Restaurant staff spend much of a shift walking between kitchen and tables. They need a tray serving robot: a self-driving carrier that brings food on two open trays and takes used dishes back in a removable tub. People load and unload it by hand from in front or behind, and it tells them by picture and sound what to take. About 2,000 a year will be made.

It works indoors, among chairs and children, on tiles that may be wet. Spilt drinks must not reach the electrics. It must notice people, feet and table tops ahead, and stop when its front touches something. A stop button within standing reach must act through two separate circuits. With a flat battery, one person must be able to push the robot away.

The rooms already have infrared markers on their ceilings. They also have charging docks with two sprung contacts, 22 mm apart and 120 mm above the floor, giving 29.4 V and 3.5 A.

| Target | Value |
|---|---|
| Length, width, height | at most 600, 500, 1,400 mm |
| Circle for turning on the spot | at most 650 mm |
| Empty mass | at most 50 kg |
| Payload | 10 kg on each tray and in the tub |
| Usable tray surface, corners may be rounded | at least 400 x 330 mm |
| Tray height above the floor | 500 to 1,000 mm |
| Free height over the lower tray | at least 220 mm |
| Speed, laden | 1.2 m/s |
| Ramp; door sill | 5 degrees; 10 mm |
| Stop from full speed, level floor | within 0.7 m |
| Stopped or unpowered on the ramp | stands still |
| Running time at 55 W average | at least 9 h |
| Recharge | within 8 h |

# The design

**What 30 kg and a ramp ask of the drive**

I budget 38 kg for the empty robot. My first sum of its groups comes nearer 42 kg, so I size with that: 72 kg laden, or 706 N. On a 5 degree ramp the slope pulls with 706 × sin 5° = 62 N. Rolling drag at an assumed 2% adds 14 N, so the drive must push with 76 N. Stopping from 1.2 m/s within 0.7 m takes 1.03 m/s², or 74 N.

**Turning inside 650 mm**

Two driven wheels that turn at different speeds steer without a steering gear. With their axle 150 mm behind the middle, the charging contacts on the nose would sweep a circle of about 810 mm. So the axle goes under the middle. The farthest points are then the bumper's corners, about 274 mm out, and the circle is 550 mm. Castors ahead and behind carry the rest.

**Keeping both tyres on the floor**

Six wheels on a rigid base fail at the first sill: 10 mm under the front castors lifts the tyres clear. Sprung drive wheels would follow the floor, but their force is fixed. Springs that give each tyre the 133 N it needs laden would take 266 N of the empty robot's 412 N, and leave 146 N for four castors.

Instead, a rocker on each side carries the drive wheel behind its pivot and a front castor ahead of it. The pivot is 65 mm ahead of the drive axle. A trailing castor touches the floor 69 mm ahead of the pivot, so the tyre takes 69/134 of whatever the pivot carries. With the centre of mass roughly over the axle, the pivots carry 706 × 178/243 = 517 N, and each tyre 133 N. Grip grows with the load.

A 10 mm sill under both front castors turns the rockers 3.1 degrees against the body, and under both tyres 5.5 degrees the other way. The stops allow 4 and 6. Each rocker is a bent channel of 5 mm steel. Both turn in plastic bushes on one 12 mm axle, held in two aluminium posts.

**Motors inside the wheels**

At 1.2 m/s a 165 mm wheel turns at 139 rpm. A bought hub motor gives 5 N m at up to 180 rpm with no gear. Two give 2 × 5 / 0.0825 = 121 N, against the 76 N that the ramp asks. Two in-line gearmotors, each about 120 mm long, would fill most of the 286 mm between the tyres, where the boards, computer and battery belong.

**Two leaning pillars**

Four corner posts would get in the way of hands. A single rear column would carry each tray as a cantilever, with about 98 N × 0.23 m = 23 N m, and would block the tub's way out. Two side pillars leave front and rear open. They lean 11 degrees rearward, so the head stands behind the front 280 mm of the upper tray, which stays open above for tall things. The price is that the upper tray's centre lies 50 mm ahead of its support: 5 N m when evenly loaded.

Each pillar is a steel tube of 50 x 15 x 2 mm. I take a 70 N sideways push at the head, about what I estimate tilts the laden robot. Shared by two tubes, it gives 35 N × 0.77 m = 27 N m at the foot's upper screws. There, with the holes taken out, the stress is about 40 MPa. The 4 mm steel feet below see about 99 MPa, and both yield at 235.

**Trays and tub**

The tray rims stand 610 and 878 mm above the floor. From the lower mat to the screw heads under the upper tray, 247 mm stay free. One tray and one 3 mm steel support serve both levels: the support has two sets of holes, which make up for the 52 mm that the lean moves it. The tub is 358 mm wide and passes between pillars 380 mm apart. It lifts 75 mm and comes out to the rear, over the base's rim.

**Plates below, shells outside**

The base is a sandwich: a 5 mm steel plate, posts, and a 5 mm aluminium deck. The steel plate lies low, where its weight helps stability, and the deck above is aluminium. The rear castors hang from a 4 mm steel plate between them.

At 2,000 sets a year, injection moulds suit the curved outside, but press tools for the frame parts don't. Frame parts are therefore laser cut and bent, and posts are sawn from bar. The white shells, pillar covers and head shell are 3 mm ABS, each shaped to leave its mould in one direction. Trays, face and top cover are PC-ABS, the sensor window is polycarbonate and the bumper TPU.

**Seeing, touching and stopping**

A lidar looks through a slot all round the nose. Two infrared depth cameras look through a dark window, one down at the floor and one up at table tops. Six range sensors sit in the bumper's front corners. The bumper's nose gives 4 mm and presses a safety edge.

The stop button has two contacts, each with its own wires, relay and input of the motor driver. The driver brakes first. A second later the relays cut the drive, and the motors' phases are shorted. A button at the rear lifts that short, so that the robot can be pushed.

**Power and cables**

The docks' 29.4 V suits seven lithium cells in series. A pack of 25.9 V and 20.8 Ah holds 539 Wh and slides in from the rear onto its socket. Motor leads leave through the hollow axles. Power and stop wires climb inside the left upright, data inside the right, with soft grommets at the sawn ends.

**Where spills go**

The tub stands in a moulded well. An upstand on the well's flange catches what drips off the shells' lip, and silicone plugs close the screw pockets in its floor.

**Assembly and service**

The base is built upward: plate, posts, boards, rockers, shelf, rear plate, deck. Feet, uprights, camera bracket and well follow, then inner covers and tray supports. The head is built on a bench and bolted between the uprights. The bumper, base shells and battery come last, then trays and tub. The shells come off with the robot standing, once the tub is out and four plugged screws in the well and the battery door's two are undone. The motors come out downward with the mast left on.

**Check against the brief**

- Size: met, against 600, 500 and 1,400 mm. 518 mm from charging contacts to stop button (522 with a lidded dish overhanging the lower tray), 454 wide, 1,235 high.
- Turning circle: met, 550 of 650 mm.
- Mass: 42 kg by estimate, over my own budget but under 50; to be weighed. Brakes, ballast, a larger battery pack and a second screen must share the 8 kg left.
- Payload: to be tested. I estimate that the upper tray's front edge sinks 4 mm under an even 10 kg, and 10 mm with all of it on the front half.
- Tray surface, heights and free height: met, with 445 x 369 mm for 400 x 330, mats at 609 and 877 mm for 500 to 1,000, and 247 mm for 220.
- Speed and ramp: met on rated torque, with 139 of 180 rpm and 76 of 121 N. Grip on wet tiles is to be tested.
- Sill: missed on slippery tiles by estimate unless wedges are laid, otherwise to be tested. The lowest screw head clears the floor by 21.8 mm, but I expect a stall when friction is as low as 0.4. So it comes with rubber wedges 10 mm high and 115 mm long, as shallow as the 5 degree ramp, to be glued down on both sides of such sills. There a pair of wheels adds at most 266 × tan 5° = 23 N to the 14 N of drag, and the tyres grip with 0.4 × 266 = 106 N. The buyer has yet to agree to them.
- Stopping: 121 N on 72 kg gives 0.43 m. I expect about 0.6 m on slippery tiles; to be tested.
- Standing still on the ramp: missed. Shorted motors let the laden robot creep at about 0.1 m/s, and with a flat pack it rolls freely. A friction brake would hold it, but would also need a release that works without power. I chose easy pushing, so it must not be parked on ramps. That isn't enough among children: before release each drive tyre needs a spring-applied brake shoe, both lifted by power or by one lever at the rear. Still to be worked out are springs that hold 785 × sin 5° = 68 N between the two tyres, wet ones too, at 80 kg laden, a linkage that follows the rockers, and the magnets that lift the shoes.
- Running time: to be tested with a new pack, missed with an aged one. 539/55 = 9.8 h holds for a new pack charged and drained fully, which leaves only 9% in hand for ageing, for the voltage that the charging diode drops and for the charge that its protection keeps back. At 80% of its capacity that is 7.8 h, so it needs a larger pack. The power that holds the brake shoes off must fit within the 55 W.
- Recharge: 20.8/3.5 = 5.9 h plus the final taper, and longer with the larger pack; to be tested.
- Dock contacts: met, 22 mm apart and 120 mm up.
- Two stop circuits: not yet separate. The second relay only bridges a 33 ohm resistor, which still feeds the drive if the first relay welds. The second circuit must cut that path too.
- Stop button's reach: met, 1,125 mm above the floor, below shoulder height.
- Touch stop: missed against a wall and above the bumper. The charging contacts stand 256.5 − 248 = 8.5 mm ahead of the bumper, so the safety edge isn't pressed; their block needs a switch of its own. Nothing that touches the front higher than the bumper's top, 69 mm up, is felt either, so the front shell and the trays need safety edges too.
- Picture and sound: missed from behind. The screen faces forward only, so a second one is needed for people behind. The speaker is to be tested.
- Spills: to be tested, after the 0.5 mm gap round the ceiling camera gets a seal.
- Detection, ceiling markers and pushing by hand: to be tested.

The height has a cost that no target covers. Empty, the robot begins to tilt at an estimated push of 36 to 41 N at the head. A child can do that and be hurt, so before release it needs low ballast and a stance both wider and longer, and a lower head too if a push test at a child's strength still tips it. At the limits of 50 kg and 500 mm, with 23 mm more on each side, I get only 41 × 50/42 + 491 × 0.023/1.2 = 58 N.

The wedges for sills aren't drawn. The model that follows doesn't have the brake shoes, the ballast, the larger stance or the other changes named above yet, nor do the sums above: at 80 kg laden, the ramp asks 84 N of the drive's 121 N, and the stop takes 0.48 m.

design.py (build123d, millimetres) builds the pieces and their assembly, and ends with product, the parts list, where each made piece names the folder of its shop programs. Its other words: bodies: what moves as one, the first standing still; joins: how the copies of a body hold; joints: a tree, each at 0 in the pose drawn; holds_by: the pair that keeps a setting, or hand, or load; stops: copies that meet at the end of a range; rolls: how it runs on the floor; cables: drawn only; order: each copy with the way it comes from, and how far; show: about six seconds of the product at work; along: threaded on before the wire is fixed; carries: the load of its use; yearly: how many are made in a year; spec: the ratings, loads, sizes and flows of such a product; drives: what moves each axis; tools: tool points with their payload. Part 1 of 4:

FILE: design.py
"""Restaurant tray serving robot: two hub wheels, each on a rocker with a front castor, and two rear castors under a base with a dish tub, two leaning pillars, two trays and a screen head. Its front is -x."""

import functools
import math

from build123d import *


# Skin. A plan is (half length, half width, corner radius, radius of the sides, radius of the ends).
BASE_PLAN = (243, 222, 132, 1800, 1000)
MAST_PLANS = {250: BASE_PLAN, 450: (243, 222, 131, 1900, 1000), 650: (242, 221.5, 124, 2400, 1000),
              850: (240, 219.5, 111, 3200, 1000), 1050: (236, 215.5, 100, 4000, 1000), 1250: (231, 209, 95, 4000, 1000)}
WALL = 3  # white shells, tub and trays
THIN = 2.5  # black covers
LIP, EDGE_R = 6, 2  # the white edge that turns in, and its blend
GAP = 0.5  # seams
DRAFT = 0.6
FAR = 300  # beyond the skin on every side

# Base shells
SEAM_Z, RIM_Z = 254, 304
SEAM_FRONT, SEAM_REAR, SEAM_R = -147, 126, 18
SHIELD_Z, SHIELD_TOP, SHIELD_ROOT, SHIELD_R = 450, 88, 94, 16
WINDOW_Y, WINDOW_LOW, WINDOW_TOP, WINDOW_R = 68, 300, 431, 8
SLOT_END, SLOT_LOW, SLOT_TOP = -75, 177, 209
GUIDE_H, GUIDE_END, GUIDE_TIP = 5, -93, 188
BLOCK_Z, BLOCK_W, BLOCK_H, BLOCK_D, BLOCK_FOOT, BLOCK_STEP, CONTACT_Y = 120, 48, 26, 12, 16, 1.5, 11
BAND_LOW, BAND_TOP, BAND_WALL = 26, 69, 4.5
SKIRT_Z = BAND_TOP + GAP  # the shells slide on above the band; their lower edges rise from the middle by the draft
SENSOR_Z, SENSOR_D, SENSOR_HOLE, SENSOR_ANGLES = 54, 12, 11.5, (20, 48, 73)
PANEL_X, PANEL_Y, PANEL_Z, PANEL_W, PANEL_H, PANEL_PITCH = 226, -120, 158, 32, 92, 30  # rear switch panel
DOOR_X, DOOR_Z, DOOR_W, DOOR_H, DOOR_SCREW_Y, BAY_W, BAY_H = 235, 149, 192, 110, 87, 152, 96  # battery door, and the opening behind it
VENT_Y, VENTS, VENT_PITCH, VENT_L, VENT_W = 120, 4, 9, 90, 3
TAB_X, TAB_Y, TAB_T, TAB_W, TONGUE_X, TONGUE_Y = 196, 110, 2.4, 20, 205, 150  # on the deck
STAY_Y, STAY_T = 60, 1.8  # ribs that bear on the front shelf

# Pillars and head. LEANING has u across the pillar from its front edge, and w along it.
LEAN, PILLAR_X, PILLAR_W, PILLAR_Y, PILLAR_BEVEL = 11, -140, 85, 190, 19
FLARE_FRONT, FLARE_REAR, NECK_W, NECK_R = 76, 98, 1042, 54
CREST_X, CREST_Z, TOP_SLOPE, BROW_R = 122, 1214, 11, 16
CHIN_X, CHIN_Z, CHIN_SLOPE, ARCH_R = 64, 1052, 5.5, 15
SCREEN_W, SCREEN_H, SCREEN_AT, GLASS_T = 236, 134, 1146, 1
DISPLAY_W, DISPLAY_H = 184, 115  # an 8 inch 16:10 panel behind the glass
STOP_Z, STOP_HOLE = 1125, 16.2  # the stop button stands proud of the head's back
BOWL_PLAN, BOWL_DRAFT = (228, 205, 91, 4000, 1000), 17
BOWL_X, BOWL_Z, TOP_CAMERA_Y = 176, 1184, 75  # the floor of the bowl in the head's top
LEANING = Location((PILLAR_X, 0, 0), (0, LEAN, 0))
ROOF = Location((CREST_X, 0, CREST_Z), (0, -TOP_SLOPE, 0))
CHIN = Location((CHIN_X, 0, CHIN_Z), (0, -CHIN_SLOPE, 0))
PILLAR_U = PILLAR_W * math.cos(math.radians(LEAN))
COVER_SCREWS = [(-4, 322, 206), (129, 343, 206), (65.5, 450, 206), (65.5, 630, 206), (65.5, 903, 204)]  # u, w and y of the bosses between the pillar covers
FEED_AT, FEED_D = (65.5, 590, 204), 5.5  # the stub that the white cover is fed through
HEAD_SCREWS = {(152, -168): -90, (152, 168): 90, (188, -112): 0, (188, 112): 0}  # each with the way to the shell's wall
FACE_FROM, FACE_SCREWS = 1075.5, [(y, w) for y in (-150, 150) for w in (1130, 1184)]
CHIN_SCREWS, CHIN_RISE = [(x, y) for x in (42, 98) for y in (-145, 145)], 12
SPEAKER_AT, SPEAKER_PITCH, SPEAKER_CUT = (70, 70), 42, 48

# Well, tub and trays
LINER_PLAN, LINER_FLOOR, LINER_Z = (229, 188, 96, 4000, 1500), 236, 296
UPSTAND_H, UPSTAND_T, SUMP_D, PLUG_D, PLUG_T = 2.5, 2.2, 12, 15, 1  # the rim under the shells' lip, and the plugged pockets of the screws
LINER_FLAT = 216.5  # the flange stands back from the pillar cover where it is gated
BOX_X, BOX_Y, BOX_Z = -174, 84, 448
LINER_SCREWS = [(x, y) for x in (-115, 115) for y in (-110, 110)]
TUB_L, TUB_W, TUB_R, TUB_Z, TUB_DRAFT = 441, 358, 59, 420, 5
TUB_NOTCH_X, TUB_NOTCH_Y = -166, 92
TUB_BAY_X, TUB_BAY_Y = -122, 70  # the notch's middle stands back, for a hand behind the front handle
HANDLE_YS, HANDLE_Z, HANDLE_BAR, HANDLE_GAP = {-1: 60, 1: 76}, 444, 12, 26  # front and rear
TRAY_PLAN, TRAY_X, TRAY_ZS = (227, 189, 72, 20000, 1100), 7, (610, 878)
TRAY_EDGE, TRAY_DEEP, TRAY_LIP, TRAY_LIP_X, TRAY_LIP_Y, MAT_T = 8, 16, 6, 149, 135, 2
TRAY_SKIRT, TRAY_SKIRT_SLANT, TRAY_RELIEF, TRAY_RELIEF_H = 110, 9, 39, 2
RIB_YS, RIB_XS, RIB_T = range(-140, 141, 35), (-120, 130), 1.8
LID_AT, LID_D, LID_FOOT, LID_H = (-125, -41), 272, 174, 12

# Chassis
BOTTOM_T, PLATE_T, SHEET_T, FLOOR_Z, PLATE_INSET = 5, 4, 2, 29, 5
DECK_Z, DECK_T = 212, 5
POST_AF, POST_X, INNER_Y, OUTER_Y = 12, 50, 124, 198
WHEEL_D, WHEEL_W, TRACK = 165, 44, 330
WHEEL_ROOM = 5  # inboard of each wheel in the bottom plate, for the rocker's end play and give
MOTOR_PCD, MOTOR_BOSS, MOTOR_FLANGE, MOTOR_PILOT, PILOT_L = 36, 10, 50, 20, 2.5
PIVOT_X, PIVOT_Z, PIVOT_D, PIVOT_L, BUSH_D, BUSH_L, BUSH_FLANGE, END_PLAY = -65, 145, 12, 275, 14, 9, 1, 0.4
PIVOT_POST_A, PIVOT_POST_B, PIVOT_PITCH = 25, 40, 22
ROCKER_T, ROCKER_NOSE, ROCKER_WEB_END, ROCKER_RANGE, LIMIT_R, LIMIT_HEAD, LIMIT_SLOT = 5, -182, -88, (-6, 4), 38, 10, 11  # nose up is positive
ROCKER_RELIEF = 11  # the radius by which the outer cheek leaves its bend
CASTOR_X, CASTOR_Y, CASTOR_D, CASTOR_W, CASTOR_H, CASTOR_TRAIL, CASTOR_SWING, CASTOR_SWAY = 156, 118, 75, 25, 100, 22, 125, (-8, 12)
SHELF_FRONT, SHELF_REAR, SHELF_Y, SHELF_T, SHELF_POSTS = -224, -80, 76, 5, [(x, side * y) for x, y in ((-214, 34), (-90, 56)) for side in (-1, 1)]
GUIDE_POSTS, WING_POSTS, UPPER_POSTS = [(x, y) for x in (80, 220) for y in (-86, 86)], [(102, -182), (102, 182)], [(176, -150), (176, 150)]
TUBE_U, TUBE_A, TUBE_B, TUBE_T, TUBE_FROM, TUBE_TO = 33, 50, 15, 2, 272, 1138
TUBE_Y = PILLAR_Y + THIN
FOOT_WS, FOOT_PITCH, FOOT_X, FOOT_Y = (290, 390), 26, 76, 85
SUPPORT_L, SUPPORT_T, SUPPORT_TAB, SUPPORT_DROP, SUPPORT_PITCH, LIMITER_D = 180, 3, 56, 24, 28, 9
SUPPORT_Y, SUPPORT_NECK_R = 156, 25  # the plate's side, and the radius by which it runs into each tab
FRAME_U, FRAME_Y, FRAME_Z, FRAME_WS = 14, 178, 1179, (1108, 1127)
CHEEK_FROM, CHEEK_TO, CHEEK_ROOT_R = FRAME_WS[0] - 10, 1192, 4  # the head frame's side flanges run up its web and round into it
CHEEK_U, CHEEK_STEP_R = 34, 12  # above the uprights they are narrow, and the cables pass behind them
HEAD_BOARD_AT, HEAD_BOARD_HOLES = (-70, 1157), (100, 54)
BATTERY_X, BATTERY_L, BATTERY_W, BATTERY_H, BATTERY_R, BATTERY_PLAY = 69, 164, 146, 90, 8, 1
GUIDE_FROM, GUIDE_TO, GUIDE_FOOT = 72, 226, 95
OUTLET_Z, OUTLET_W, OUTLET_H, OUTLET_DEEP, OUTLET_BACK, OUTLET_PITCH, OUTLET_FLANGE = 165, 28, 14, 12, 10, 44, 3  # the pack's blind-mate socket
POLE_D, POLE_Y, POLE_OUT = 5, 7, 8
LEAD_Y, CLIP_X, CLIP_Y = 108, -18, 68  # the motor leads, and their clips under the deck
CROSS_X, CROSS_YS = 18, (140, 190)  # the thin leads cross each tyre under the deck, through a clip at either side of it
PAD_L, PAD_W, PAD_R, PAD_T, PAD_Z = 60, 30, 6, 10, 130
DRIVER_X, DRIVER_FLANGE, DRIVER_SCREWS = 133, 4.5, [(x, y) for x in (-68, 68) for y in (-42, 42)]
LIDAR_X, LIDAR_Z, LIDAR_HOLES, BRIDGE_Y = -190, 166, 43, 54
BRIDGE_SCREWS = [(LIDAR_X + x, y) for x in (-16, 16) for y in (-68, 68)]
COMPUTER_X, COMPUTER_HOLES = -154, 75  # VESA 75
CAMERA_X, CAMERA_KNEE, CAMERA_UP, CAMERA_DOWN, CAMERA_LEGS, CAMERA_ATS = -200, 300, 20, 40, (62, 58), (22, 42)
CAMERA_PITCH, CAMERA_SCREWS = 45, [(-222, -51), (-222, 51)]
POWER_AT, POWER_SIZE, POWER_PROP, CONTROL_AT, CONTROL_SIZE = (10, -38), (120, 152), (-8, 2), (0, 77), (90, 66)
POWER_PLUGS = {"battery": (-43, -60), "driver": (-43, 46), "brake": (8, 56), "contacts": (-4, -68), "socket": (14, -68), "switch": (32, -58),
               "computer": (-14, -27), "head": (-14, -37), "stop": (17, 23), "driver stop": (30, 38), "release": (36, 71), "link": (-24, 69)}
CONTROL_PLUGS = {"link": (-17, -26), "left sensors": (9, -26), "right sensors": (12, 26), "can": (-38, -10), "computer": (-38, 8), "light": (-24, 26), "edge": (38, -8)}
BOARD_T, BOARD_EDGE, STANDOFF_H = 1.6, 5, 10
HARNESS_HOLES, HARNESS_D = [(0, -160), (0, 160)], 20
BAND_SCREWS = [(-222, 0), (222, 0), (-82, -202), (82, -202), (-82, 202), (82, 202)]
EDGE_T, EDGE_END, BAND_GIVE, SPACER_D, SPACER_H = 4, -100, 4, 8, 4  # the band's nose slides on a spacer, and so presses the safety edge behind it
FLOOR_TOP, DECK_TOP, AXLE_Z = FLOOR_Z + BOTTOM_T, DECK_Z + DECK_T, WHEEL_D / 2
LOW = (Align.CENTER, Align.CENTER, Align.MIN)
HIGH = (Align.CENTER, Align.CENTER, Align.MAX)


def slope(degrees):
    return math.tan(math.radians(degrees))


def front_x(z):
    """The pillar's front edge at height z."""
    return PILLAR_X + z * slope(LEAN)


def leaning(u, y, w):
    """A point of the pillar in the product's frame."""
    return (LEANING * Pos(u, y, w)).position


def meet(x, z, degrees, behind=0):
    """Where a line that rises rearward through (x, z) crosses the pillar's front edge, or a parallel behind it."""
    height = (z + (PILLAR_X + behind - x) * slope(degrees)) / (1 - slope(LEAN) * slope(degrees))
    return front_x(height) + behind, height


def corner_centre(plan):
    """The centre of the corner arc that is tangent to the side arc and the end arc."""
    a, b, r, side_r, end_r = plan
    side, end = Vector(0, b - side_r), Vector(a - end_r, 0)
    way, apart = (end - side).normalized(), (end - side).length
    along = ((side_r - r) ** 2 - (end_r - r) ** 2 + apart ** 2) / (2 * apart)
    return side + way * along + Vector(way.Y, -way.X) * math.sqrt((side_r - r) ** 2 - along ** 2)


def plan_face(plan, inset=0):
    """A plan of eight tangent arcs, drawn in by inset."""
    centre = corner_centre(plan)
    a, b, r, side_r, end_r = (size - inset for size in plan)
    p = centre + (centre - Vector(0, b - side_r)).normalized() * r
    q = centre + (centre - Vector(a - end_r, 0)).normalized() * r
    points = [(q.X, -q.Y), (q.X, q.Y), (p.X, p.Y), (-p.X, p.Y), (-q.X, q.Y), (-q.X, -q.Y), (-p.X, -p.Y), (p.X, -p.Y)]
    with BuildSketch() as face:
        with BuildLine():
            for start, end, radius in zip(points, points[1:] + points[:1], (end_r, r, side_r, r) * 2):
                RadiusArc(start, end, -radius)
        make_face()
    return face.sketch


def outline(corners, inset=0):
    """A polygon of (p, q, radius) corners, drawn in by inset."""
    points = [Vector(p, q) for p, q, _ in corners]
    turn = math.copysign(1, sum(a.cross(b).Z for a, b in zip(points, points[1:] + points[:1])))
    moved, radii = [], []
    for k, (_, _, radius) in enumerate(corners):
        ways = [(b - a).normalized() for a, b in ((points[k - 1], points[k]), (points[k], points[(k + 1) % len(points)]))]
        first, second = (Vector(-way.Y, way.X) * turn for way in ways)
        moved.append(points[k] + (first + second) * inset / (1 + first.dot(second)))
        radii.append(radius and radius - math.copysign(1, ways[0].cross(ways[1]).Z * turn) * inset)
    with BuildSketch() as face:
        Polygon(*(moved if turn > 0 else moved[::-1]), align=None)
        for point, radius in zip(moved, radii):
            if radius:
                fillet(face.vertices().sort_by_distance(point)[0], radius)
    return face.sketch


def rectangle(width, height, radius, at=(0, 0)):
    return [(at[0] + p * width / 2, at[1] + q * height / 2, radius) for p, q in ((-1, -1), (1, -1), (1, 1), (-1, 1))]


def mirrored(half):
    """The corners of an outline that is symmetric about p = 0."""
    return half + [(-p, q, radius) for p, q, radius in half[::-1]]


def drafted(shape, start, end, draft=0, inset=0, plane=Plane.XY):
    """A plan or a list of corners, drawn from start to end along the plane's normal and narrowing by the draft on the way."""
    face = plan_face if isinstance(shape, tuple) else outline
    with BuildPart() as body:
        if draft:
            ends = (start, inset), (end, inset + abs(end - start) * slope(draft))
            loft([plane.offset(at) * face(shape, by) for at, by in ends], ruled=True)
        else:
            extrude(plane.offset(start) * face(shape, inset), end - start, dir=plane.z_dir)
    return body.part


def peg(d, length, draft=1):
    """A round boss or core pin from z = 0 to length, d across at z = 0, narrowing by the draft."""
    with BuildPart() as body:
        Cone(d / 2, d / 2 - length * slope(draft), length, align=LOW)
    return body.part


def folded(points, t):
    """The section of a sheet t thick, bent at a radius of t, along the corners of its middle line."""
    points = [Vector(point) for point in points]
    ways = [(b - a).normalized() for a, b in zip(points, points[1:])]
    sides = []
    for hand in (1, -1):
        side = []
        for point, before, after in zip(points, ways[:1] + ways, ways + ways[-1:]):
            first, second = Vector(-before.Y, before.X), Vector(-after.Y, after.X)
            corner = point + (first + second) * (hand * t / 2 / (1 + first.dot(second)))
            side.append((corner.X, corner.Y, 0 if before is after else t if before.cross(after).Z * hand > 0 else 2 * t))
        sides += side[::hand]
    return sides


def grid(p, q, at=(0, 0)):
    """Four points, p by q apart."""
    return [(at[0] + i * p / 2, at[1] + j * q / 2) for j in (-1, 1) for i in (-1, 1)]


def facing(point, way):
    """A place at the point whose z axis looks along the way."""
    return Plane(point, z_dir=way).location


@functools.cache
def base_skin(inset=0):
    """The base's wall, drawn in by inset."""
    # Its sides run out along their tangents to the middle seam, so that both shells have draft there
    side_r, turn = BASE_PLAN[3] - inset, math.radians(DRAFT)
    centre = BASE_PLAN[1] - BASE_PLAN[3]
    x, y, apex = side_r * math.sin(turn), centre + side_r * math.cos(turn), centre + side_r / math.cos(turn)
    with BuildSketch() as plan:
        add(plan_face(BASE_PLAN, inset))
        Rectangle(2 * x, 2 * FAR, mode=Mode.SUBTRACT)
        Polygon((x, -y), (x, y), (0, apex), (-x, y), (-x, -y), (0, -apex), align=None)
    with BuildPart() as skin:
        extrude(Pos(0, 0, -FAR / 3) * plan.sketch, 2 * FAR + FAR / 3)
    return skin.part


@functools.cache
def mast_skin(inset=0):
    with BuildPart() as skin:
        loft([Plane.XY.offset(z) * plan_face(plan, inset) for z, plan in MAST_PLANS.items()])
    return skin.part


def moulding(form, room):
    """A moulded piece is its outer form less the room that the core leaves."""
    with BuildPart() as piece:
        add(form)
        add(room, mode=Mode.SUBTRACT)
    return piece.part


# Base shells: each slides on along x. Its forked tabs go under two of the well's screws, which are reached with the tub out.
FRONT_VIEW = mirrored([(FAR, SKIRT_Z, 0), (FAR, RIM_Z + 1, 0), (SHIELD_ROOT, RIM_Z + 1, SHIELD_R), (SHIELD_TOP + 2, SHIELD_Z + 2, SHIELD_R)])
REAR_VIEW = mirrored([(FAR, SKIRT_Z, 0), (FAR, RIM_Z + 1, 0)])
WINDOW = rectangle(2 * WINDOW_Y, WINDOW_TOP - WINDOW_LOW, WINDOW_R, (0, (WINDOW_TOP + WINDOW_LOW) / 2))
PANEL = rectangle(PANEL_W, PANEL_H, 10, (PANEL_Y, PANEL_Z))
DOOR, DOOR_SCREWS = rectangle(DOOR_W, DOOR_H, 10, (0, DOOR_Z)), [(side * DOOR_SCREW_Y, DOOR_Z) for side in (-1, 1)]
SHELL_SCREWS = grid(2 * TAB_X, 2 * TAB_Y)


def seam_z(x):
    return SEAM_Z + abs(x) * slope(DRAFT)  # the seam under the pillar covers rises from the middle by the shells' draft


def slot_low(x):
    return SLOT_LOW - (SLOT_END - x) * slope(DRAFT)  # the slot widens forward by the shell's draft


def slot_view():
    """The lidar slot from the side."""
    flare, end_r = (FAR + SLOT_END) * slope(DRAFT), (SLOT_TOP - SLOT_LOW) / 2 - 0.5
    return [(-FAR, SLOT_LOW - flare, 0), (SLOT_END, SLOT_LOW, end_r), (SLOT_END, SLOT_TOP, end_r), (-FAR, SLOT_TOP + flare, 0)]


def shell_fittings(way, side):
    """Inside a base shell: a forked tab and a tongue that lie on the deck, and in front a stay against the shelf."""
    with BuildPart() as fittings:
        for x, y in ((TAB_X, TAB_Y), (TONGUE_X, TONGUE_Y)):
            for at, grow in ((x - 7, -0.06), (x + 53, 0.5)):
                with BuildSketch(Plane.YZ.offset(way * at)), Locations((side * y, DECK_TOP)):
                    Rectangle(TAB_W + 3 * grow, TAB_T + grow, align=(Align.CENTER, Align.MIN))
            loft()
        with BuildSketch(Plane.XY.offset(DECK_TOP)):
            Polygon(*[(way * p, side * TAB_Y + q) for p, q in ((TAB_X + 1, -2.3), (TAB_X + 1, 2.3), (TAB_X - 8, 2.9), (TAB_X - 8, -2.9))][::-way], align=None)
            with Locations((way * (TAB_X + 1), side * TAB_Y)):
                Circle(2.3)
        extrude(amount=2 * TAB_T, both=True, mode=Mode.SUBTRACT)
        if way < 0:
            add(drafted(rectangle(STAY_T - 0.3, 20, 0, (side * STAY_Y, CASTOR_H + SHELF_T / 2)), SHELF_FRONT - GAP, -FAR, -GAP, plane=Plane.YZ))
        add(base_skin(WALL / 2), mode=Mode.INTERSECT)
    return fittings.part


def shell_room(way, view, seam):
    """Inside a base shell (way: -1 in front, 1 behind): the wall, the lip at its rim, the fittings, and all beyond its seams."""
    with BuildPart() as room:
        add(base_skin(WALL))
        add(drafted([(p, q - FAR / 2 * (q == SKIRT_Z), r) for p, q, r in view], 0, way * FAR, DRAFT, WALL, Plane.YZ), mode=Mode.INTERSECT)
        add(base_skin(LIP))
        for side in (-1, 1):
            add(shell_fittings(way, side), mode=Mode.SUBTRACT)
        add(drafted([(way * GAP / 2, -FAR / 3, 0), (way * GAP / 2, SEAM_Z, 0), (seam, seam_z(seam), SEAM_R), (seam, 2 * FAR, 0),
                     (-way * FAR, 2 * FAR, 0), (-way * FAR, -FAR / 3, 0)], -FAR, FAR, plane=Plane.XZ))
    return room.part


def shell_form(way, view):
    with BuildPart() as form:
        add(base_skin())
        add(drafted(view, 0, way * FAR, DRAFT, plane=Plane.YZ), mode=Mode.INTERSECT)
        rim = [edge for edge in form.edges() if edge.bounding_box().min.Z > RIM_Z - 5 and abs(edge.center().X) > 1]
        fillet(rim, EDGE_R)
    return form.part


@functools.cache
def front_shell_bodies():
    with BuildPart() as form:
        add(shell_form(-1, FRONT_VIEW))
        add(drafted(slot_view(), -FAR, FAR, plane=Plane.XZ), mode=Mode.SUBTRACT)
        add(drafted(WINDOW, -FAR, -200, plane=Plane.YZ), mode=Mode.SUBTRACT)
        with Locations(*[facing((-BASE_PLAN[0], side * CONTACT_Y, BLOCK_Z), (1, 0, 0)) for side in (-1, 1)]):
            Cylinder(2.25, 20, mode=Mode.SUBTRACT)
    return form.part, shell_room(-1, FRONT_VIEW, SEAM_FRONT)


def make_front_shell():
    return moulding(*front_shell_bodies())


@functools.cache
def rear_shell_bodies():
    with BuildPart() as form:
        add(shell_form(1, REAR_VIEW))
        add(drafted(PANEL, PANEL_X, FAR, -2, plane=Plane.YZ), mode=Mode.SUBTRACT)
        add(drafted(DOOR, DOOR_X, FAR, -1, plane=Plane.YZ), mode=Mode.SUBTRACT)
        with BuildSketch(Plane.YZ.offset(PANEL_X - 10)):
            for z, d in ((PANEL_PITCH, 19.2), (-PANEL_PITCH, 12.2), (0, 19.2)):  # power, charge socket, wheel release
                with Locations((PANEL_Y, PANEL_Z + z)):
                    Circle(d / 2)
            with Locations((0, DOOR_Z)):
                RectangleRounded(BAY_W, BAY_H, 3)
            with Locations(*DOOR_SCREWS):
                Circle(2.5)
            with Locations((VENT_Y, PANEL_Z)), GridLocations(VENT_PITCH, 0, VENTS, 1):
                SlotOverall(VENT_L, VENT_W, rotation=90)
        extrude(amount=30, mode=Mode.SUBTRACT)
    with BuildPart() as room:
        add(shell_room(1, REAR_VIEW, SEAM_REAR))
        add(drafted(PANEL, PANEL_X - WALL, FAR, -2, -THIN, Plane.YZ), mode=Mode.SUBTRACT)
        add(drafted(DOOR, DOOR_X - WALL, FAR, -1, -THIN, Plane.YZ), mode=Mode.SUBTRACT)
    return form.part, room.part


def make_rear_shell():
    return moulding(*rear_shell_bodies())


@functools.cache
def battery_door_bodies():
    """Flush with the rear shell; its rim and its two bosses lie on the floor of the shell's rebate."""
    with BuildPart() as form:
        add(drafted(DOOR, DOOR_X, FAR, 1, GAP, Plane.YZ))
        add(base_skin(), mode=Mode.INTERSECT)
        for y, z in DOOR_SCREWS:
            add(facing((DOOR_X + THIN, y, z), (1, 0, 0)) * peg(8.6, 6, -1), mode=Mode.SUBTRACT)
            add(facing((DOOR_X - 1, y, z), (1, 0, 0)) * peg(4.5, 6, -1), mode=Mode.SUBTRACT)
    with BuildPart() as room:
        add(drafted(DOOR, DOOR_X, FAR, 1, GAP + THIN, Plane.YZ))
        add(base_skin(THIN), mode=Mode.INTERSECT)
        for y, z in DOOR_SCREWS:
            add(facing((DOOR_X, y, z), (1, 0, 0)) * peg(14, 6, -1), mode=Mode.SUBTRACT)
        add(drafted(rectangle(2 * FAR, FAR, 0, (0, DOOR_Z)), DOOR_X, 0, plane=Plane.YZ))
    return form.part, room.part


def make_battery_door():
    return moulding(*battery_door_bodies())


@functools.cache
def sensor_window_bodies():
    """A pane flush with the shield, on a thinner flange that is bonded behind it."""
    with BuildPart() as form:
        add(drafted(WINDOW, -200, -FAR, inset=0.3, plane=Plane.YZ))
        add(base_skin(), mode=Mode.INTERSECT)
        with BuildPart():
            add(drafted(WINDOW, -200, -FAR, inset=-5, plane=Plane.YZ))
            add(base_skin(WALL), mode=Mode.INTERSECT)
    with BuildPart() as room:
        add(drafted(WINDOW, -200, -FAR, inset=2.3, plane=Plane.YZ))
        add(base_skin(THIN), mode=Mode.INTERSECT)
        add(base_skin(WALL + 2))
    return form.part, room.part


def make_sensor_window():
    return moulding(*sensor_window_bodies())


@functools.cache
def light_guide_bodies():
    """It lies on the slot's lower edge; its skirt is bonded behind the wall, and the LED strip shines into its back."""
    def layer(low, high):
        return drafted([(x, slot_low(x) + z, 0) for x, z in ((-FAR, low), (GUIDE_END, low), (GUIDE_END, high), (-FAR, high))], -FAR, FAR, plane=Plane.XZ)

    with BuildPart() as form:
        add(drafted(BASE_PLAN, SLOT_LOW - 4, GUIDE_TIP, 2))
        add(drafted(slot_view(), -FAR, FAR, plane=Plane.XZ), mode=Mode.INTERSECT)
        add(drafted(slot_view(), -FAR, FAR, inset=GUIDE_H, plane=Plane.XZ), mode=Mode.SUBTRACT)
        with BuildPart():
            add(drafted(BASE_PLAN, SLOT_LOW, SLOT_LOW - 20, DRAFT, WALL))
            add(layer(-8, 1), mode=Mode.INTERSECT)
    with BuildPart() as room:
        add(drafted(BASE_PLAN, SLOT_LOW - 20, SLOT_TOP, DRAFT, WALL + 2.2))
    return form.part, room.part


def make_light_guide():
    return moulding(*light_guide_bodies())


@functools.cache
def contact_block_bodies():
    nose = -BASE_PLAN[0] - BLOCK_D
    face = rectangle(BLOCK_W, BLOCK_H, 4, (0, BLOCK_Z))
    with BuildPart() as form:
        add(drafted(face, nose + 2 * BLOCK_D, nose, 1, -0.2, Plane.YZ))
        fillet(form.faces().sort_by(Axis.X)[0].edges(), 3)
        with BuildPart() as foot:  # its lower part is wider
            add(drafted(rectangle(BLOCK_W + 2 * BLOCK_STEP, BLOCK_FOOT, 4, (0, BLOCK_Z - (BLOCK_H - BLOCK_FOOT) / 2)), nose + 2 * BLOCK_D, nose + 3, 1, -0.2, Plane.YZ))
            fillet(foot.faces().sort_by(Axis.X)[0].edges(), 1)
        for side in (-1, 1):
            add(facing((nose - 1, side * CONTACT_Y, BLOCK_Z), (1, 0, 0)) * peg(4.7, BLOCK_D + 4, DRAFT), mode=Mode.SUBTRACT)
    with BuildPart() as room:
        add(drafted(face, nose + 2 * BLOCK_D, nose + THIN, 1, THIN - 0.7, Plane.YZ))
        fillet(room.faces().sort_by(Axis.X)[0].edges(), 1)
        for side in (-1, 1):
            add(facing((nose + 1, side * CONTACT_Y, BLOCK_Z), (1, 0, 0)) * peg(9, 2 * BLOCK_D), mode=Mode.SUBTRACT)
        add(base_skin())
    return form.part, room.part


def make_contact_block():
    return moulding(*contact_block_bodies())


SENSOR_PLACES = [facing(Vector(-corner_centre(BASE_PLAN).X, side * corner_centre(BASE_PLAN).Y, SENSOR_Z) + way * (BASE_PLAN[2] + BAND_WALL), way)
                 for side in (-1, 1) for angle in SENSOR_ANGLES for way in [Vector(-math.cos(math.radians(angle)), side * math.sin(math.radians(angle)))]]


@functools.cache
def bumper_bodies():
    with BuildPart() as form:
        add(drafted(BASE_PLAN, BAND_TOP, BAND_LOW, 1, -BAND_WALL - GAP))
        fillet(form.faces().sort_by(Axis.Z)[0].edges(), 5)
        with Locations(*[(x, y, BAND_LOW) for x, y in BAND_SCREWS[1:]]):
            Cylinder(2.5, 20, mode=Mode.SUBTRACT)
        with BuildSketch(Plane.XY.offset(BAND_LOW - 1)):
            add(plan_face(BASE_PLAN, 12))
            for x, y in BAND_SCREWS:
                with Locations(Location((x, y), 90 * (abs(y) > abs(x)))), Locations((math.copysign(5, x if abs(x) > abs(y) else y), 0)):
                    SlotOverall(30, 20, mode=Mode.SUBTRACT)
            with Locations((BAND_SCREWS[0][0] - BAND_GIVE / 2, 0)):
                SlotCenterToCenter(BAND_GIVE, SPACER_D + 0.6)
        extrude(amount=FLOOR_Z - BAND_LOW + 2, mode=Mode.SUBTRACT)
    with BuildPart() as room:
        add(drafted(BASE_PLAN, BAND_TOP, FLOOR_Z, 1, -GAP))
        fillet(room.faces().sort_by(Axis.Z)[0].edges(), 1.5)
        with Locations((0, 0, BAND_TOP)):
            Box(2 * FAR, 2 * FAR, FAR / 2, align=LOW)
    return form.part, room.part


def make_bumper():
    with BuildPart() as bumper:
        add(moulding(*bumper_bodies()))
        with Locations(*SENSOR_PLACES):
            Cylinder(SENSOR_HOLE / 2, 16, mode=Mode.SUBTRACT)
    return bumper.part


# The floor and back wall of the lidar slot; beyond its mouth
SLOT_BACK = [(-FAR, -FAR, 0), (SLOT_END + 6, -FAR, 0), (SLOT_END + 6, -200, 20), (LIDAR_X + 46, -40, 30), (LIDAR_X + 46, 40, 30), (SLOT_END + 6, 200, 20), (SLOT_END + 6, FAR, 0), (-FAR, FAR, 0)]
SLOT_SCREWS = [(-85, -134), (-131, 0), (-85, 134)]
SLOT_FLOOR = SLOT_LOW + GUIDE_H + 2
STRIP_INSET, STRIP_W, STRIP_T, STRIP_RIM = 7.8, 5, 1.6, 1.8


def strip_band(outer, inner, top, low, inner_draft=DRAFT):
    """A band round the nose, on the face of the rim that hangs from the slot's floor."""
    with BuildPart() as band:
        add(drafted(BASE_PLAN, SLOT_FLOOR, low, DRAFT, STRIP_INSET + outer))
        add(drafted(BASE_PLAN, SLOT_FLOOR, low, inner_draft, STRIP_INSET + inner), mode=Mode.SUBTRACT)
        add(drafted([(-FAR, low - 1, 0), (SLOT_END - 5, low - 1, 0), (SLOT_END - 4, top, 0), (-FAR, top, 0)], -FAR, FAR, plane=Plane.XZ), mode=Mode.INTERSECT)
    return band.part


@functools.cache
def slot_liner_bodies():
    with BuildPart() as form:
        add(drafted(SLOT_BACK, DECK_Z, SLOT_FLOOR - THIN, 2, -THIN - 1))
        fillet(form.faces().sort_by(Axis.Z)[0].edges(), 1.5 + THIN)
        add(drafted(SLOT_BACK, DECK_Z, DECK_Z - THIN, 2, -22))
        fillet(form.faces().filter_by(Plane.XY).sort_by(Axis.Z)[1].inner_wires()[0].edges(), 1)
        add(drafted(BASE_PLAN, DECK_Z, SLOT_LOW, 1, LIP), mode=Mode.INTERSECT)
        add(strip_band(0, STRIP_RIM + 0.1, SLOT_FLOOR - 1, SLOT_FLOOR - THIN - STRIP_W - 1, -DRAFT))
        with Locations((LIDAR_X, 0, SLOT_FLOOR)):
            Box(59, 59, 12, mode=Mode.SUBTRACT)
        with Locations((SLOT_END + 12, 0, DECK_Z)):
            Box(FAR, 2 * FAR, FAR, align=(Align.MIN, Align.CENTER, Align.CENTER), mode=Mode.SUBTRACT)
        with Locations(*[(x, y, DECK_Z) for x, y in SLOT_SCREWS]):
            Cylinder(2.25, 8, mode=Mode.SUBTRACT)
    with BuildPart() as room:
        add(drafted(SLOT_BACK, DECK_Z, SLOT_FLOOR, 2, -1))
        fillet(room.faces().sort_by(Axis.Z)[0].edges(), 1.5)
        with Locations((0, 0, DECK_Z)):
            Box(3 * FAR, 3 * FAR, FAR / 2, align=LOW)
    return form.part, room.part


def make_slot_liner():
    return moulding(*slot_liner_bodies())


# The well, with the box behind the shield that covers the depth cameras
SENSOR_BOX = rectangle(FAR, 2 * BOX_Y, 16, (BOX_X - FAR / 2, 0))
LINER_NOTCH = (-94, 62)
LINER_FEET = [(x, y, DECK_TOP) for x, y in LINER_SCREWS] + [(x, y, DECK_TOP + TAB_T) for x, y in SHELL_SCREWS]


@functools.cache
def liner_bodies():
    def box(inset):
        with BuildPart() as body:
            add(drafted(SENSOR_BOX, BOX_Z - inset, DECK_TOP, -1.5, inset))
            fillet(body.faces().sort_by(Axis.Z)[-1].edges(), 13 - inset)
        return body.part

    def well(inset):
        with BuildPart() as body:
            add(drafted(LINER_PLAN, LINER_Z + 1, LINER_FLOOR + inset, 2, inset))
            fillet(body.faces().sort_by(Axis.Z)[0].edges(), 10 - inset)
        return body.part

    with BuildPart() as edge:
        add(drafted(BASE_PLAN, LINER_Z - WALL, BOX_Z + 1, DRAFT, LIP + GAP))
        add(drafted(BASE_PLAN, LINER_Z - WALL, DECK_TOP, inset=LIP + GAP))
        add(drafted(BASE_PLAN, LINER_Z - WALL, LINER_Z, DRAFT, WALL + GAP))
    with BuildPart() as form:
        with Locations((0, 0, DECK_TOP)):
            Box(2 * FAR, 2 * FAR, LINER_Z - DECK_TOP, align=LOW)
        add(well(0), mode=Mode.SUBTRACT)
        fillet(form.faces().sort_by(Axis.Z)[-1].inner_wires()[0].edges(), 2)
        add(box(0))
        add(edge.part, mode=Mode.INTERSECT)
        with BuildPart():  # what drips off the shells' lip falls inside this upstand
            add(drafted(BASE_PLAN, LINER_Z - WALL, LINER_Z + UPSTAND_H, DRAFT, WALL + GAP))
            add(drafted(BASE_PLAN, LINER_Z - WALL, LINER_Z + UPSTAND_H, -DRAFT, WALL + GAP + UPSTAND_T), mode=Mode.SUBTRACT)
        with Locations(*[(sum(LINER_NOTCH) / 2, side * (TUBE_Y + 19), LINER_Z) for side in (-1, 1)]):
            Box(LINER_NOTCH[1] - LINER_NOTCH[0], 40, 2 * WALL + 1, mode=Mode.SUBTRACT)  # the pillars pass here
        add(drafted(rectangle(2 * FAR, 20, 0, (0, LINER_FLAT + 10)), LINER_Z - WALL, RIM_Z, -DRAFT), mode=Mode.SUBTRACT)
        add(Pos(0, 0, LINER_FLOOR - 0.6) * peg(16, 1, -60), mode=Mode.SUBTRACT)  # clears the tub's gate mark
        for x, y, z in LINER_FEET:
            add(Pos(x, y, LINER_FLOOR - PLUG_T) * peg(PLUG_D + 0.4, 2 * PLUG_T, -2), mode=Mode.SUBTRACT)
            add(facing((x, y, LINER_FLOOR), (0, 0, -1)) * peg(SUMP_D, LINER_FLOOR - z - THIN), mode=Mode.SUBTRACT)
            add(Pos(x, y, z - 1) * peg(5.2, 6, -1), mode=Mode.SUBTRACT)  # wide enough for the shrinkage between the far corners
    with BuildPart() as room:
        with Locations((0, 0, LINER_Z - WALL)):
            Box(3 * FAR, 3 * FAR, FAR, align=HIGH)
        add(well(-WALL), mode=Mode.SUBTRACT)
        with BuildPart():
            add(box(WALL))
            add(drafted(BASE_PLAN, DECK_TOP, BOX_Z, DRAFT), mode=Mode.INTERSECT)
        for x, y, z in LINER_FEET:
            add(facing((x, y, LINER_FLOOR - 1), (0, 0, -1)) * peg(SUMP_D + 2 * THIN, LINER_FLOOR - z - 1), mode=Mode.SUBTRACT)
    return form.part, room.part


def make_liner():
    return moulding(*liner_bodies())


TUB_RIM = [(x, y, r) for y, x, r in mirrored([(TUB_W / 2, TUB_L / 2, TUB_R), (TUB_W / 2, -TUB_L / 2, TUB_R), (TUB_NOTCH_Y, -TUB_L / 2, 26), (TUB_NOTCH_Y, TUB_NOTCH_X, 10),
                                              (TUB_BAY_Y, TUB_BAY_X, 10)])]


@functools.cache
def tub_bodies():
    def body(inset, top):
        with BuildPart() as solid:
            add(drafted(TUB_RIM, top, LINER_FLOOR + inset, TUB_DRAFT, inset - (top - TUB_Z) * slope(TUB_DRAFT)))
            fillet(solid.faces().sort_by(Axis.Z)[0].edges(), 9 - inset)
        return solid.part

    with BuildPart() as room:
        add(body(WALL, HANDLE_Z + 2))
        for way, y in HANDLE_YS.items():
            add(drafted(mirrored([(FAR, 2 * FAR, 0), (FAR, TUB_Z, 0), (y + 4, TUB_Z, 6), (y - 2, HANDLE_Z, 16)]), 0, way * FAR, plane=Plane.YZ))
    return body(0, HANDLE_Z + 1), room.part


def hand_hole(way):
    """What a side core takes out under a handle."""
    hole = rectangle(2 * (HANDLE_YS[way] - HANDLE_BAR), HANDLE_GAP, 9, (0, HANDLE_Z - HANDLE_BAR - HANDLE_GAP / 2))
    return drafted(hole, way * FAR, way * 100, DRAFT, -1, Plane.YZ)


def make_tub():
    with BuildPart() as tub:
        add(moulding(*tub_bodies()))
        for way in (-1, 1):
            add(hand_hole(way), mode=Mode.SUBTRACT)
    return tub.part


# Pillars: the left covers are drawn, the right ones mirrored.
def pillar_view(beyond=0):
    """The pillar from the side with its two flares, and beyond its seams by so much."""
    front, rear, radius = SEAM_FRONT + GAP - beyond, SEAM_REAR - GAP + beyond, SEAM_R - GAP
    tops = [leaning(u, 0, NECK_W - GAP + beyond) for u in (PILLAR_U, 0)]
    return [(front, seam_z(front) + GAP, radius), (0, SEAM_Z + GAP, 0), (rear, seam_z(rear) + GAP, radius), (rear, RIM_Z, 0),
            (front_x(RIM_Z) + PILLAR_W, RIM_Z, FLARE_REAR), *[(p.X, p.Z, 0) for p in tops], (front_x(RIM_Z), RIM_Z, FLARE_FRONT), (front, RIM_Z, 0)]


def run_out(start, end):
    """The core below a cover's wings, from y = -start to -end: its step leans 5 degrees."""
    return drafted(rectangle(2 * FAR, FAR, 0, (0, RIM_Z - THIN - FAR / 2)), start, end, -5, plane=Plane.XZ)


def on_cover(u, w, y):
    """A place in the left pillar, looking inward."""
    return facing(leaning(u, -y, w), (0, 1, 0))


@functools.cache
def pillar_cover_bodies():
    with BuildPart() as form:
        add(mast_skin())
        add(drafted(pillar_view(10), PILLAR_Y, 230, 1, -0.4, Plane.XZ), mode=Mode.INTERSECT)
        fillet([edge for edge in form.edges() for box in [edge.bounding_box()] if box.max.Y < -PILLAR_Y - 5 and RIM_Z - 1 < box.min.Z < NECK_W / 2], EDGE_R)
        add(drafted(pillar_view(), PILLAR_Y, 230, 1, -0.4, Plane.XZ), mode=Mode.INTERSECT)
    with BuildPart() as room:
        add(drafted(pillar_view(24), PILLAR_Y, 230, 1, WALL - 0.4, Plane.XZ))
        add(run_out(220, 150))
        add(mast_skin(WALL), mode=Mode.INTERSECT)
        add(mast_skin(LIP))
        add(on_cover(*FEED_AT) * Rot(180, 0, 0) * peg(FEED_D, 20, -1), mode=Mode.SUBTRACT)
        for u, w, y in COVER_SCREWS:
            add(on_cover(u, w, y) * Rot(180, 0, 0) * peg(6.4, 20, -DRAFT), mode=Mode.SUBTRACT)
        with BuildPart():
            for u, w, y in COVER_SCREWS:
                add(on_cover(u, w, y - 1) * Rot(180, 0, 0) * peg(2.9, 20, GAP))
            add(mast_skin(THIN), mode=Mode.INTERSECT)
    return form.part, room.part


def make_pillar_cover_left():
    return moulding(*pillar_cover_bodies())


def make_pillar_cover_right():
    return mirror(make_pillar_cover_left(), Plane.XZ)


def inner_width(y):
    """The black cover narrows toward its face: its rear wall is bevelled."""
    return PILLAR_W - (215 - y) * slope(PILLAR_BEVEL)


def inner_body(inset, beyond=0):
    """The black cover, lofted across the robot: it stands on the liner's flange."""
    low, top, front, rear = LINER_Z + GAP - beyond, CHIN_Z + 40, SEAM_FRONT + 2 - beyond, SEAM_REAR - 2 + beyond
    views = []
    for y in (230, PILLAR_Y - 20):
        width = inner_width(y)
        flare = FLARE_REAR + (PILLAR_W - width) * slope(45 - LEAN / 2)
        corners = [(rear, low, 0), (rear, RIM_Z, 0), (front_x(RIM_Z) + width, RIM_Z, flare), (front_x(top) + width, top, 0),
                   (front_x(top), top, 0), (front_x(RIM_Z), RIM_Z, FLARE_FRONT), (front, RIM_Z, 0), (front, low, 0)]
        views.append(Plane.XZ.offset(y) * outline(corners, inset + (215 - y) * slope(1)))
    with BuildPart() as body:
        loft(views, ruled=True)
    return body.part


def support_at(tray_z):
    """The middle of a tray support's top: its screws lie on the upright."""
    return Vector(front_x(tray_z - TRAY_DEEP - SUPPORT_DROP) + TUBE_U / math.cos(math.radians(LEAN)), 0, tray_z - TRAY_DEEP)


SUPPORT_WS = [(LEANING.inverse() * Pos(support_at(z) - (0, 0, SUPPORT_DROP))).position.Z for z in TRAY_ZS]
SUPPORT_SCREWS = [(TUBE_U + side * SUPPORT_PITCH / 2, w) for w in SUPPORT_WS for side in (-1, 1)]


@functools.cache
def inner_cover_bodies():
    def arch(inset, top):
        """Seen from the front, the cover's face curls in at its top to meet the head."""
        tip = ARCH_R + 1 - PILLAR_Y
        return CHIN * drafted([(-PILLAR_Y - inset, -4 * FAR, 0), (-PILLAR_Y - inset, inset, ARCH_R + inset), (tip + inset, inset, 0), (tip + inset, top, 0),
                               (-FAR, top, 0), (-FAR, -4 * FAR, 0)], -2 * FAR, FAR, plane=Plane.YZ)

    with BuildPart() as form:
        add(inner_body(0))
        add(arch(0, 6), mode=Mode.INTERSECT)
        for u, w, y in COVER_SCREWS:
            add(on_cover(u, w, y - THIN) * peg(7.4, 20, -1), mode=Mode.SUBTRACT)
            add(on_cover(u, w, y + 1) * peg(3.9, 6, -1), mode=Mode.SUBTRACT)
        with Locations(*[facing(leaning(u, -PILLAR_Y, w), (0, 1, 0)) for u, w in SUPPORT_SCREWS]):
            Cylinder((LIMITER_D - 0.2) / 2, 8, mode=Mode.SUBTRACT)  # the limiters' knurl bites in
    with BuildPart() as room:
        add(inner_body(THIN, 10))
        add(arch(THIN - 0.2, 8), mode=Mode.INTERSECT)
        for u, w, y in COVER_SCREWS:
            add(on_cover(u, w, y) * peg(11.2, y - PILLAR_Y - 1, -1), mode=Mode.SUBTRACT)
        add(CHIN * drafted([(-150, THIN + 0.2, 0), (-FAR, 0, 0), (-FAR, 100, 0), (-150, 100, 0)], -2 * FAR, FAR, plane=Plane.YZ))
        with BuildPart():
            with Locations((0, -PILLAR_Y - 5, SEAM_Z + 5)):
                Box(2 * FAR, FAR / 2, CHIN_Z - SEAM_Z + 80, align=(Align.CENTER, Align.MAX, Align.MIN))
            add(mast_skin(LIP + GAP), mode=Mode.SUBTRACT)
    return form.part, room.part


def make_inner_cover_left():
    return moulding(*inner_cover_bodies())


def make_inner_cover_right():
    return mirror(make_inner_cover_left(), Plane.XZ)


# Head
HEAD_VIEW = [(front_x(900), 900, 0), (FAR, 900, 0), (FAR, CREST_Z + (FAR - CREST_X) * slope(TOP_SLOPE), 0), (*meet(CREST_X, CREST_Z, TOP_SLOPE), BROW_R)]


def roof_slab(sink, start):
    """All that lies above a plane, sink under the head's sloping top, from start behind the crest."""
    with BuildPart() as slab:
        with Locations(ROOF * Pos(start, 0, -sink)):
            Box(FAR, 2 * FAR, 60, align=(Align.MIN, Align.CENTER, Align.MIN))
    return slab.part


def bowl(inset, floor):
    """The hollow behind the crest, down to a level floor."""
    with BuildPart() as body:
        Box(4 * FAR, 4 * FAR, 10 * FAR)
        for walls in (Pos(-CREST_X, 0, 0) * drafted(BOWL_PLAN, 1, -120, BOWL_DRAFT, inset), drafted(rectangle(FAR, 2 * FAR, 0, (FAR / 2 - 2, 0)), 2, -121, BOWL_DRAFT, inset)):
            with BuildPart(mode=Mode.INTERSECT) as dish:
                add(ROOF * walls)
                split(bisect_by=Plane.XY.offset(floor))
                fillet(dish.faces().filter_by(Plane.XY)[0].edges().filter_by(lambda edge: CREST_X < edge.center().X < FAR and abs(edge.center().Y) < 220), 2 * THIN - inset)
    return body.part


def head_tab():
    """A tongue that lies on the head frame, on two ribs that reach along x to the shell's wall."""
    with BuildPart() as tab:
        add(drafted(rectangle(30, 20, 2, (7, 0)), 0, 2 * THIN, -1))
        for y in (-7, 7):
            add(drafted(rectangle(50, 1.4, 0, (37, y)), -6, 60, -0.5))
    return tab.part


@functools.cache
def head_shell_bodies():
    seat = bowl(-0.3, FRAME_Z + THIN)
    with BuildPart() as form:
        add(mast_skin())
        add(drafted(HEAD_VIEW, -FAR, FAR, plane=Plane.XZ), mode=Mode.INTERSECT)
        fillet([edge for edge in form.edges().filter_by(GeomType.BSPLINE) if edge.center().Z > FRAME_Z or edge.center().X < front_x(edge.center().Z) + 1], EDGE_R)
        add(seat, mode=Mode.SUBTRACT)
        with Locations(*[(x, y, FRAME_Z) for x, y in HEAD_SCREWS]):
            Cylinder(2.5, 8, mode=Mode.SUBTRACT)
    with BuildPart() as room:
        add(mast_skin(WALL))
        add(drafted(HEAD_VIEW, -FAR, FAR, inset=WALL, plane=Plane.XZ), mode=Mode.INTERSECT)
        with BuildPart():
            add(mast_skin(LIP))
            add(drafted(HEAD_VIEW, -FAR, FAR, inset=-GAP, plane=Plane.XZ), mode=Mode.INTERSECT)
            add(roof_slab(2 * WALL, 0), mode=Mode.SUBTRACT)
        add(seat, mode=Mode.SUBTRACT)
        for (x, y), angle in HEAD_SCREWS.items():
            add(Location((x, y, FRAME_Z), (0, 0, angle)) * head_tab(), mode=Mode.SUBTRACT)
        seam = [leaning(u, 0, NECK_W) for u in (-FAR / 3, PILLAR_U)]
        add(drafted([*[(p.X, p.Z, 0) for p in seam], (*meet(CHIN_X, CHIN_Z, CHIN_SLOPE, PILLAR_W), NECK_R),
                     (FAR, CHIN_Z + (FAR - CHIN_X) * slope(CHIN_SLOPE), 0), (FAR, 880, 0), (seam[0].X, 880, 0)], -FAR, FAR, plane=Plane.XZ))
    return form.part, room.part


@functools.cache
def stop_place():
    """On the head's back, looking out along the skin's normal."""
    point, normal = max(mast_skin().find_intersection_points(Axis((0, 0, STOP_Z), (1, 0, 0))), key=lambda hit: hit[0].X)
    return Plane(point, x_dir=(0, 1, 0), z_dir=(normal.X, 0, normal.Z)).location


def make_head_shell():
    with BuildPart() as shell:
        add(moulding(*head_shell_bodies()))
        with Locations(stop_place()):
            Cylinder(STOP_HOLE / 2, 4 * WALL, mode=Mode.SUBTRACT)
    return shell.part


@functools.cache
def top_cover_bodies():
    """A black bowl whose rim lies just under the white one."""
    with BuildPart() as form:
        add(bowl(-THIN, FRAME_Z))
        add(roof_slab(WALL, -20), mode=Mode.SUBTRACT)
        add(bowl(THIN, BOWL_Z), mode=Mode.SUBTRACT)
        for (x, y), d in {(BOWL_X, TOP_CAMERA_Y): 15, **dict.fromkeys(HEAD_SCREWS, 4.5)}.items():  # ceiling camera, screws
            with Locations((x, y, BOWL_Z)):
                Cylinder(d / 2, 8, mode=Mode.SUBTRACT)
    with BuildPart() as room:
        with Locations(ROOF * Pos(0, 0, -WALL)):
            Box(2 * FAR, 2 * FAR, FAR / 2, align=HIGH)
        add(bowl(0, BOWL_Z - THIN), mode=Mode.SUBTRACT)
    return form.part, room.part


def make_top_cover():
    return moulding(*top_cover_bodies())

@functools.cache
def face_cover_bodies():
    """In the pillars' frame: x is u, z is w."""
    local, screen = LEANING.inverse(), rectangle(SCREEN_W, SCREEN_H, 4, (0, SCREEN_AT))
    with BuildPart() as form:
        add(local * drafted(HEAD_VIEW, -FAR, FAR, plane=Plane.XZ))
        with Locations((0, 0, FACE_FROM)):
            Box(FAR, 2 * FAR, FAR, align=LOW, mode=Mode.INTERSECT)
        add(local * mast_skin(LIP + GAP), mode=Mode.INTERSECT)
        add(drafted(screen, -1, GLASS_T + 0.2, inset=-0.3, plane=Plane.YZ), mode=Mode.SUBTRACT)
        add(drafted(rectangle(DISPLAY_W, DISPLAY_H, 1, (0, SCREEN_AT)), -1, THIN + 1, inset=-2, plane=Plane.YZ), mode=Mode.SUBTRACT)
    with BuildPart() as room:
        add(local * drafted(HEAD_VIEW, -FAR, FAR, inset=THIN, plane=Plane.XZ))
        with Locations(local * Pos(CREST_X - GAP, 0, CREST_Z)):
            Box(FAR, 2 * FAR, 2 * FAR, align=(Align.MIN, Align.CENTER, Align.CENTER))
        for y, w in FACE_SCREWS:
            add(facing((FRAME_U, y, w), (-1, 0, 0)) * peg(6.6, FRAME_U - 1, -DRAFT), mode=Mode.SUBTRACT)
            add(facing((FRAME_U + 1, y, w), (-1, 0, 0)) * peg(2.9, FRAME_U - 1, GAP))
    return form.part, room.part


def make_face_cover():
    return moulding(*face_cover_bodies())


@functools.cache
def chin_cover_bodies():
    """The head's underside, in its own sloping frame."""
    with BuildPart() as form:
        add(Pos(-CHIN_X, 0, 0) * drafted(MAST_PLANS[1050], 0, CHIN_RISE + 1, inset=WALL + 1.4))
        tip = PILLAR_Y - ARCH_R - 1 - GAP
        add(drafted([(x, y, r) for y, x, r in mirrored([(tip, 0.6, 0), (tip, inner_width(tip) + 3, 0), (230, inner_width(230) + 3.5, 0), (230, FAR, 0)])], -1, CHIN_RISE + 2), mode=Mode.INTERSECT)
        with BuildSketch(Plane.XY.offset(-1)), Locations(SPEAKER_AT), GridLocations(6, 0, 7, 1):
            SlotOverall(38, 3, rotation=90)  # speaker grille
        extrude(amount=THIN + 2, mode=Mode.SUBTRACT)
        for x, y in CHIN_SCREWS:
            add(Pos(x, y, -1) * peg(9.5, CHIN_RISE - THIN + 1), mode=Mode.SUBTRACT)
            add(Pos(x, y, CHIN_RISE - 4) * peg(5, 6), mode=Mode.SUBTRACT)
    with BuildPart() as room:
        with Locations((0, 0, THIN)):
            Box(2 * FAR, 2 * FAR, FAR / 2, align=LOW)
        for x, y in CHIN_SCREWS:
            add(Pos(x, y, 1) * peg(14, CHIN_RISE - 1), mode=Mode.SUBTRACT)
    return form.part, room.part


def make_chin_cover():
    return moulding(*chin_cover_bodies())


# Trays: z = 0 is the top of the rim. One support serves both levels, by two sets of holes.
TRAY_SHIFT = support_at(TRAY_ZS[1]).X - support_at(TRAY_ZS[0]).X
SUPPORT_HOLES = (19, 19 + TRAY_SHIFT)
TRAY_BOSSES = [(support_at(TRAY_ZS[0]).X - TRAY_X + x, y) for x in (-SUPPORT_HOLES[0], SUPPORT_HOLES[1]) for y in (RIB_YS[0], RIB_YS[-1])]
TRAY_FLOOR, MAT_INSET = -MAT_T - 1, 4.6


@functools.cache
def tray_bodies():
    def rib(length, ramp):
        with BuildPart() as body:
            for z, size in ((TRAY_FLOOR - WALL + 0.5, (length, RIB_T)), (-TRAY_DEEP, (length - 2 * ramp, RIB_T - 0.3))):
                with BuildSketch(Plane.XY.offset(z)):
                    Rectangle(*size)
            loft()
        return body.part

    with BuildPart() as form:
        add(drafted(TRAY_PLAN, -TRAY_DEEP - 1, TRAY_LIP, 2, -0.3))
        with BuildPart(mode=Mode.SUBTRACT) as pan:
            add(drafted(TRAY_PLAN, TRAY_LIP + 1, TRAY_FLOOR, 2, 3.6))
            fillet(pan.faces().sort_by(Axis.Z)[0].edges(), 0.6)
        for x, y in grid(2 * TRAY_LIP_X + FAR / 2, 2 * TRAY_LIP_Y + FAR / 2):  # the lips stop short of the corners
            add(drafted(rectangle(FAR / 2, FAR / 2, 0, (x, y)), TRAY_LIP + 1, 0, 15), mode=Mode.SUBTRACT)
    with BuildPart() as room:
        add(drafted(TRAY_PLAN, -TRAY_DEEP - 1, TRAY_FLOOR - WALL, 2, WALL - 0.5))
        fillet(room.faces().sort_by(Axis.Z)[-1].edges(), 1.5)
        add(drafted(mirrored([(FAR, -FAR / 3, 0), (FAR, -TRAY_EDGE, 0), (TRAY_SKIRT, -TRAY_EDGE, 0), (TRAY_SKIRT - TRAY_SKIRT_SLANT, -TRAY_DEEP, 0),  # the skirts along its sides
                              (TRAY_RELIEF + TRAY_RELIEF_H, -TRAY_DEEP, 0), (TRAY_RELIEF, TRAY_RELIEF_H - TRAY_DEEP, 0)]), -FAR, FAR, plane=Plane.XZ))
        for y in RIB_YS:
            add(Pos(0, y, 0) * rib(2 * TRAY_PLAN[0] - 36, 70), mode=Mode.SUBTRACT)
        for x in (*RIB_XS, TRAY_BOSSES[0][0], TRAY_BOSSES[-1][0]):
            add(Pos(x, 0, 0) * Rot(0, 0, 90) * rib(2 * TRAY_PLAN[1] - 16, 8), mode=Mode.SUBTRACT)
        for x, y in TRAY_BOSSES:
            add(Pos(x, y, -TRAY_DEEP) * peg(6.8, TRAY_DEEP - 5, -DRAFT), mode=Mode.SUBTRACT)
            add(Pos(x, y, -TRAY_DEEP - 1) * peg(2.9, TRAY_DEEP - 4, GAP))
    return form.part, room.part


def make_tray():
    return moulding(*tray_bodies())


def make_tray_mat():
    with BuildPart() as mat:
        with BuildSketch():
            add(plan_face(TRAY_PLAN, MAT_INSET))
        extrude(amount=MAT_T)  # its fine non-slip grain is the sheet's own
    return mat.part


def make_dish_lid():
    """The clear lid that lies on the lower tray, on its foot ring."""
    foot, step, rim = LID_FOOT / 2, LID_D / 2 - 20, LID_D / 2
    under = [(10, LID_H), (foot - 6, LID_H - 3), (foot - 5, 0), (foot, 0), (foot + 1, LID_H - 3), (step, LID_H - 3), (step + 2, LID_H - 1), (rim, LID_H - 1)]
    over = [(rim, LID_H + 2), (rim - 2, LID_H + 2), (rim - 2.5, LID_H + 1), (step + 1, LID_H + 1), (step - 1, LID_H - 1), (foot - 1, LID_H - 1), (foot - 2, 2),
            (foot - 3, 2), (foot - 4, LID_H - 1), (10, LID_H + 2)]
    with BuildPart() as lid:
        with BuildSketch(Plane.XZ):
            Polygon(*under, *over, align=None)
        revolve()
    return lid.part


CLINCH = {3: (4.2, 6.3, 1.5), 4: (5.4, 7.9, 2), 5: (6.4, 8.7, 2), 6: (8.7, 11, 4)}  # self-clinching nuts: hole, body, height
OUTER_POSTS = grid(2 * POST_X, 2 * OUTER_Y)
DECK_POSTS, SHORT_POSTS = [(POST_X, -INNER_Y), (POST_X, INNER_Y)] + OUTER_POSTS, SHELF_POSTS + GUIDE_POSTS + WING_POSTS
CLIP_HX = 11  # from a P-clip's cable to its screw
CLIP_POINTS = [(CLIP_X, side * CLIP_Y) for side in (-1, 1)] + [(CROSS_X, side * y) for side in (-1, 1) for y in CROSS_YS]
CLIP_SCREWS = [(x + CLIP_HX, y) for x, y in CLIP_POINTS]
COMPUTER_FEET, DRIVER_FEET = grid(COMPUTER_HOLES, COMPUTER_HOLES, (COMPUTER_X, 0)), [(DRIVER_X + x, y) for x, y in DRIVER_SCREWS]
POWER_HOLES, CONTROL_HOLES = (grid(size[0] - 2 * BOARD_EDGE, size[1] - 2 * BOARD_EDGE) + more for size, more in ((POWER_SIZE, [POWER_PROP]), (CONTROL_SIZE, [])))
STANDOFFS = [(at[0] + x, at[1] + y) for at, holes in ((POWER_AT, POWER_HOLES), (CONTROL_AT, CONTROL_HOLES)) for x, y in holes]
FOOT_SCREWS = [(TUBE_U + side * FOOT_PITCH / 2, w) for w in FOOT_WS for side in (-1, 1)]
FRAME_SCREWS = [(TUBE_U, w) for w in FRAME_WS]
CASTOR_TOP, SHELF_TOP = CASTOR_H + PLATE_T, CASTOR_H + SHELF_T
POST_L, SHORT_L, UPPER_L, THREAD_L, DRILL_L, POST_END = DECK_Z - FLOOR_TOP, CASTOR_H - FLOOR_TOP, DECK_Z - CASTOR_TOP, 15, 20.5, 11
GUIDE_Z, GUIDE_SIDE = CASTOR_TOP + BATTERY_H + BATTERY_PLAY + SHEET_T, BATTERY_W / 2 + BATTERY_PLAY
OUTLET_SCREWS = [(side * OUTLET_PITCH / 2, OUTLET_Z) for side in (-1, 1)]
FOOT_FACE = TUBE_Y + TUBE_B
MOTOR_FACE, PILOT_BORE = TRACK / 2 - WHEEL_W / 2 - MOTOR_BOSS, MOTOR_PILOT + 0.2
MOTOR_HOLES = [(MOTOR_PCD / 2 * math.cos(math.radians(a)), MOTOR_PCD / 2 * math.sin(math.radians(a))) for a in range(45, 360, 90)]
ROCKER_GAP = PIVOT_POST_B + 2 * (BUSH_FLANGE + END_PLAY)  # between its cheeks
PIVOT_Y = MOTOR_FACE - ROCKER_T - ROCKER_GAP / 2
PIVOT_SCREWS = [(PIVOT_X, side * PIVOT_Y + k * PIVOT_PITCH / 2) for side in (-1, 1) for k in (-1, 1)]
CASTORS = [(x, side * y) for side in (-1, 1) for x, y in ((-CASTOR_X, PIVOT_Y), (CASTOR_X, CASTOR_Y))]


def drilled(points, d, depth=12):
    """Round holes about the plane z = 0, or about the places given."""
    with BuildPart() as holes:
        with Locations(*points):
            Cylinder(d / 2, depth)
    return holes.part
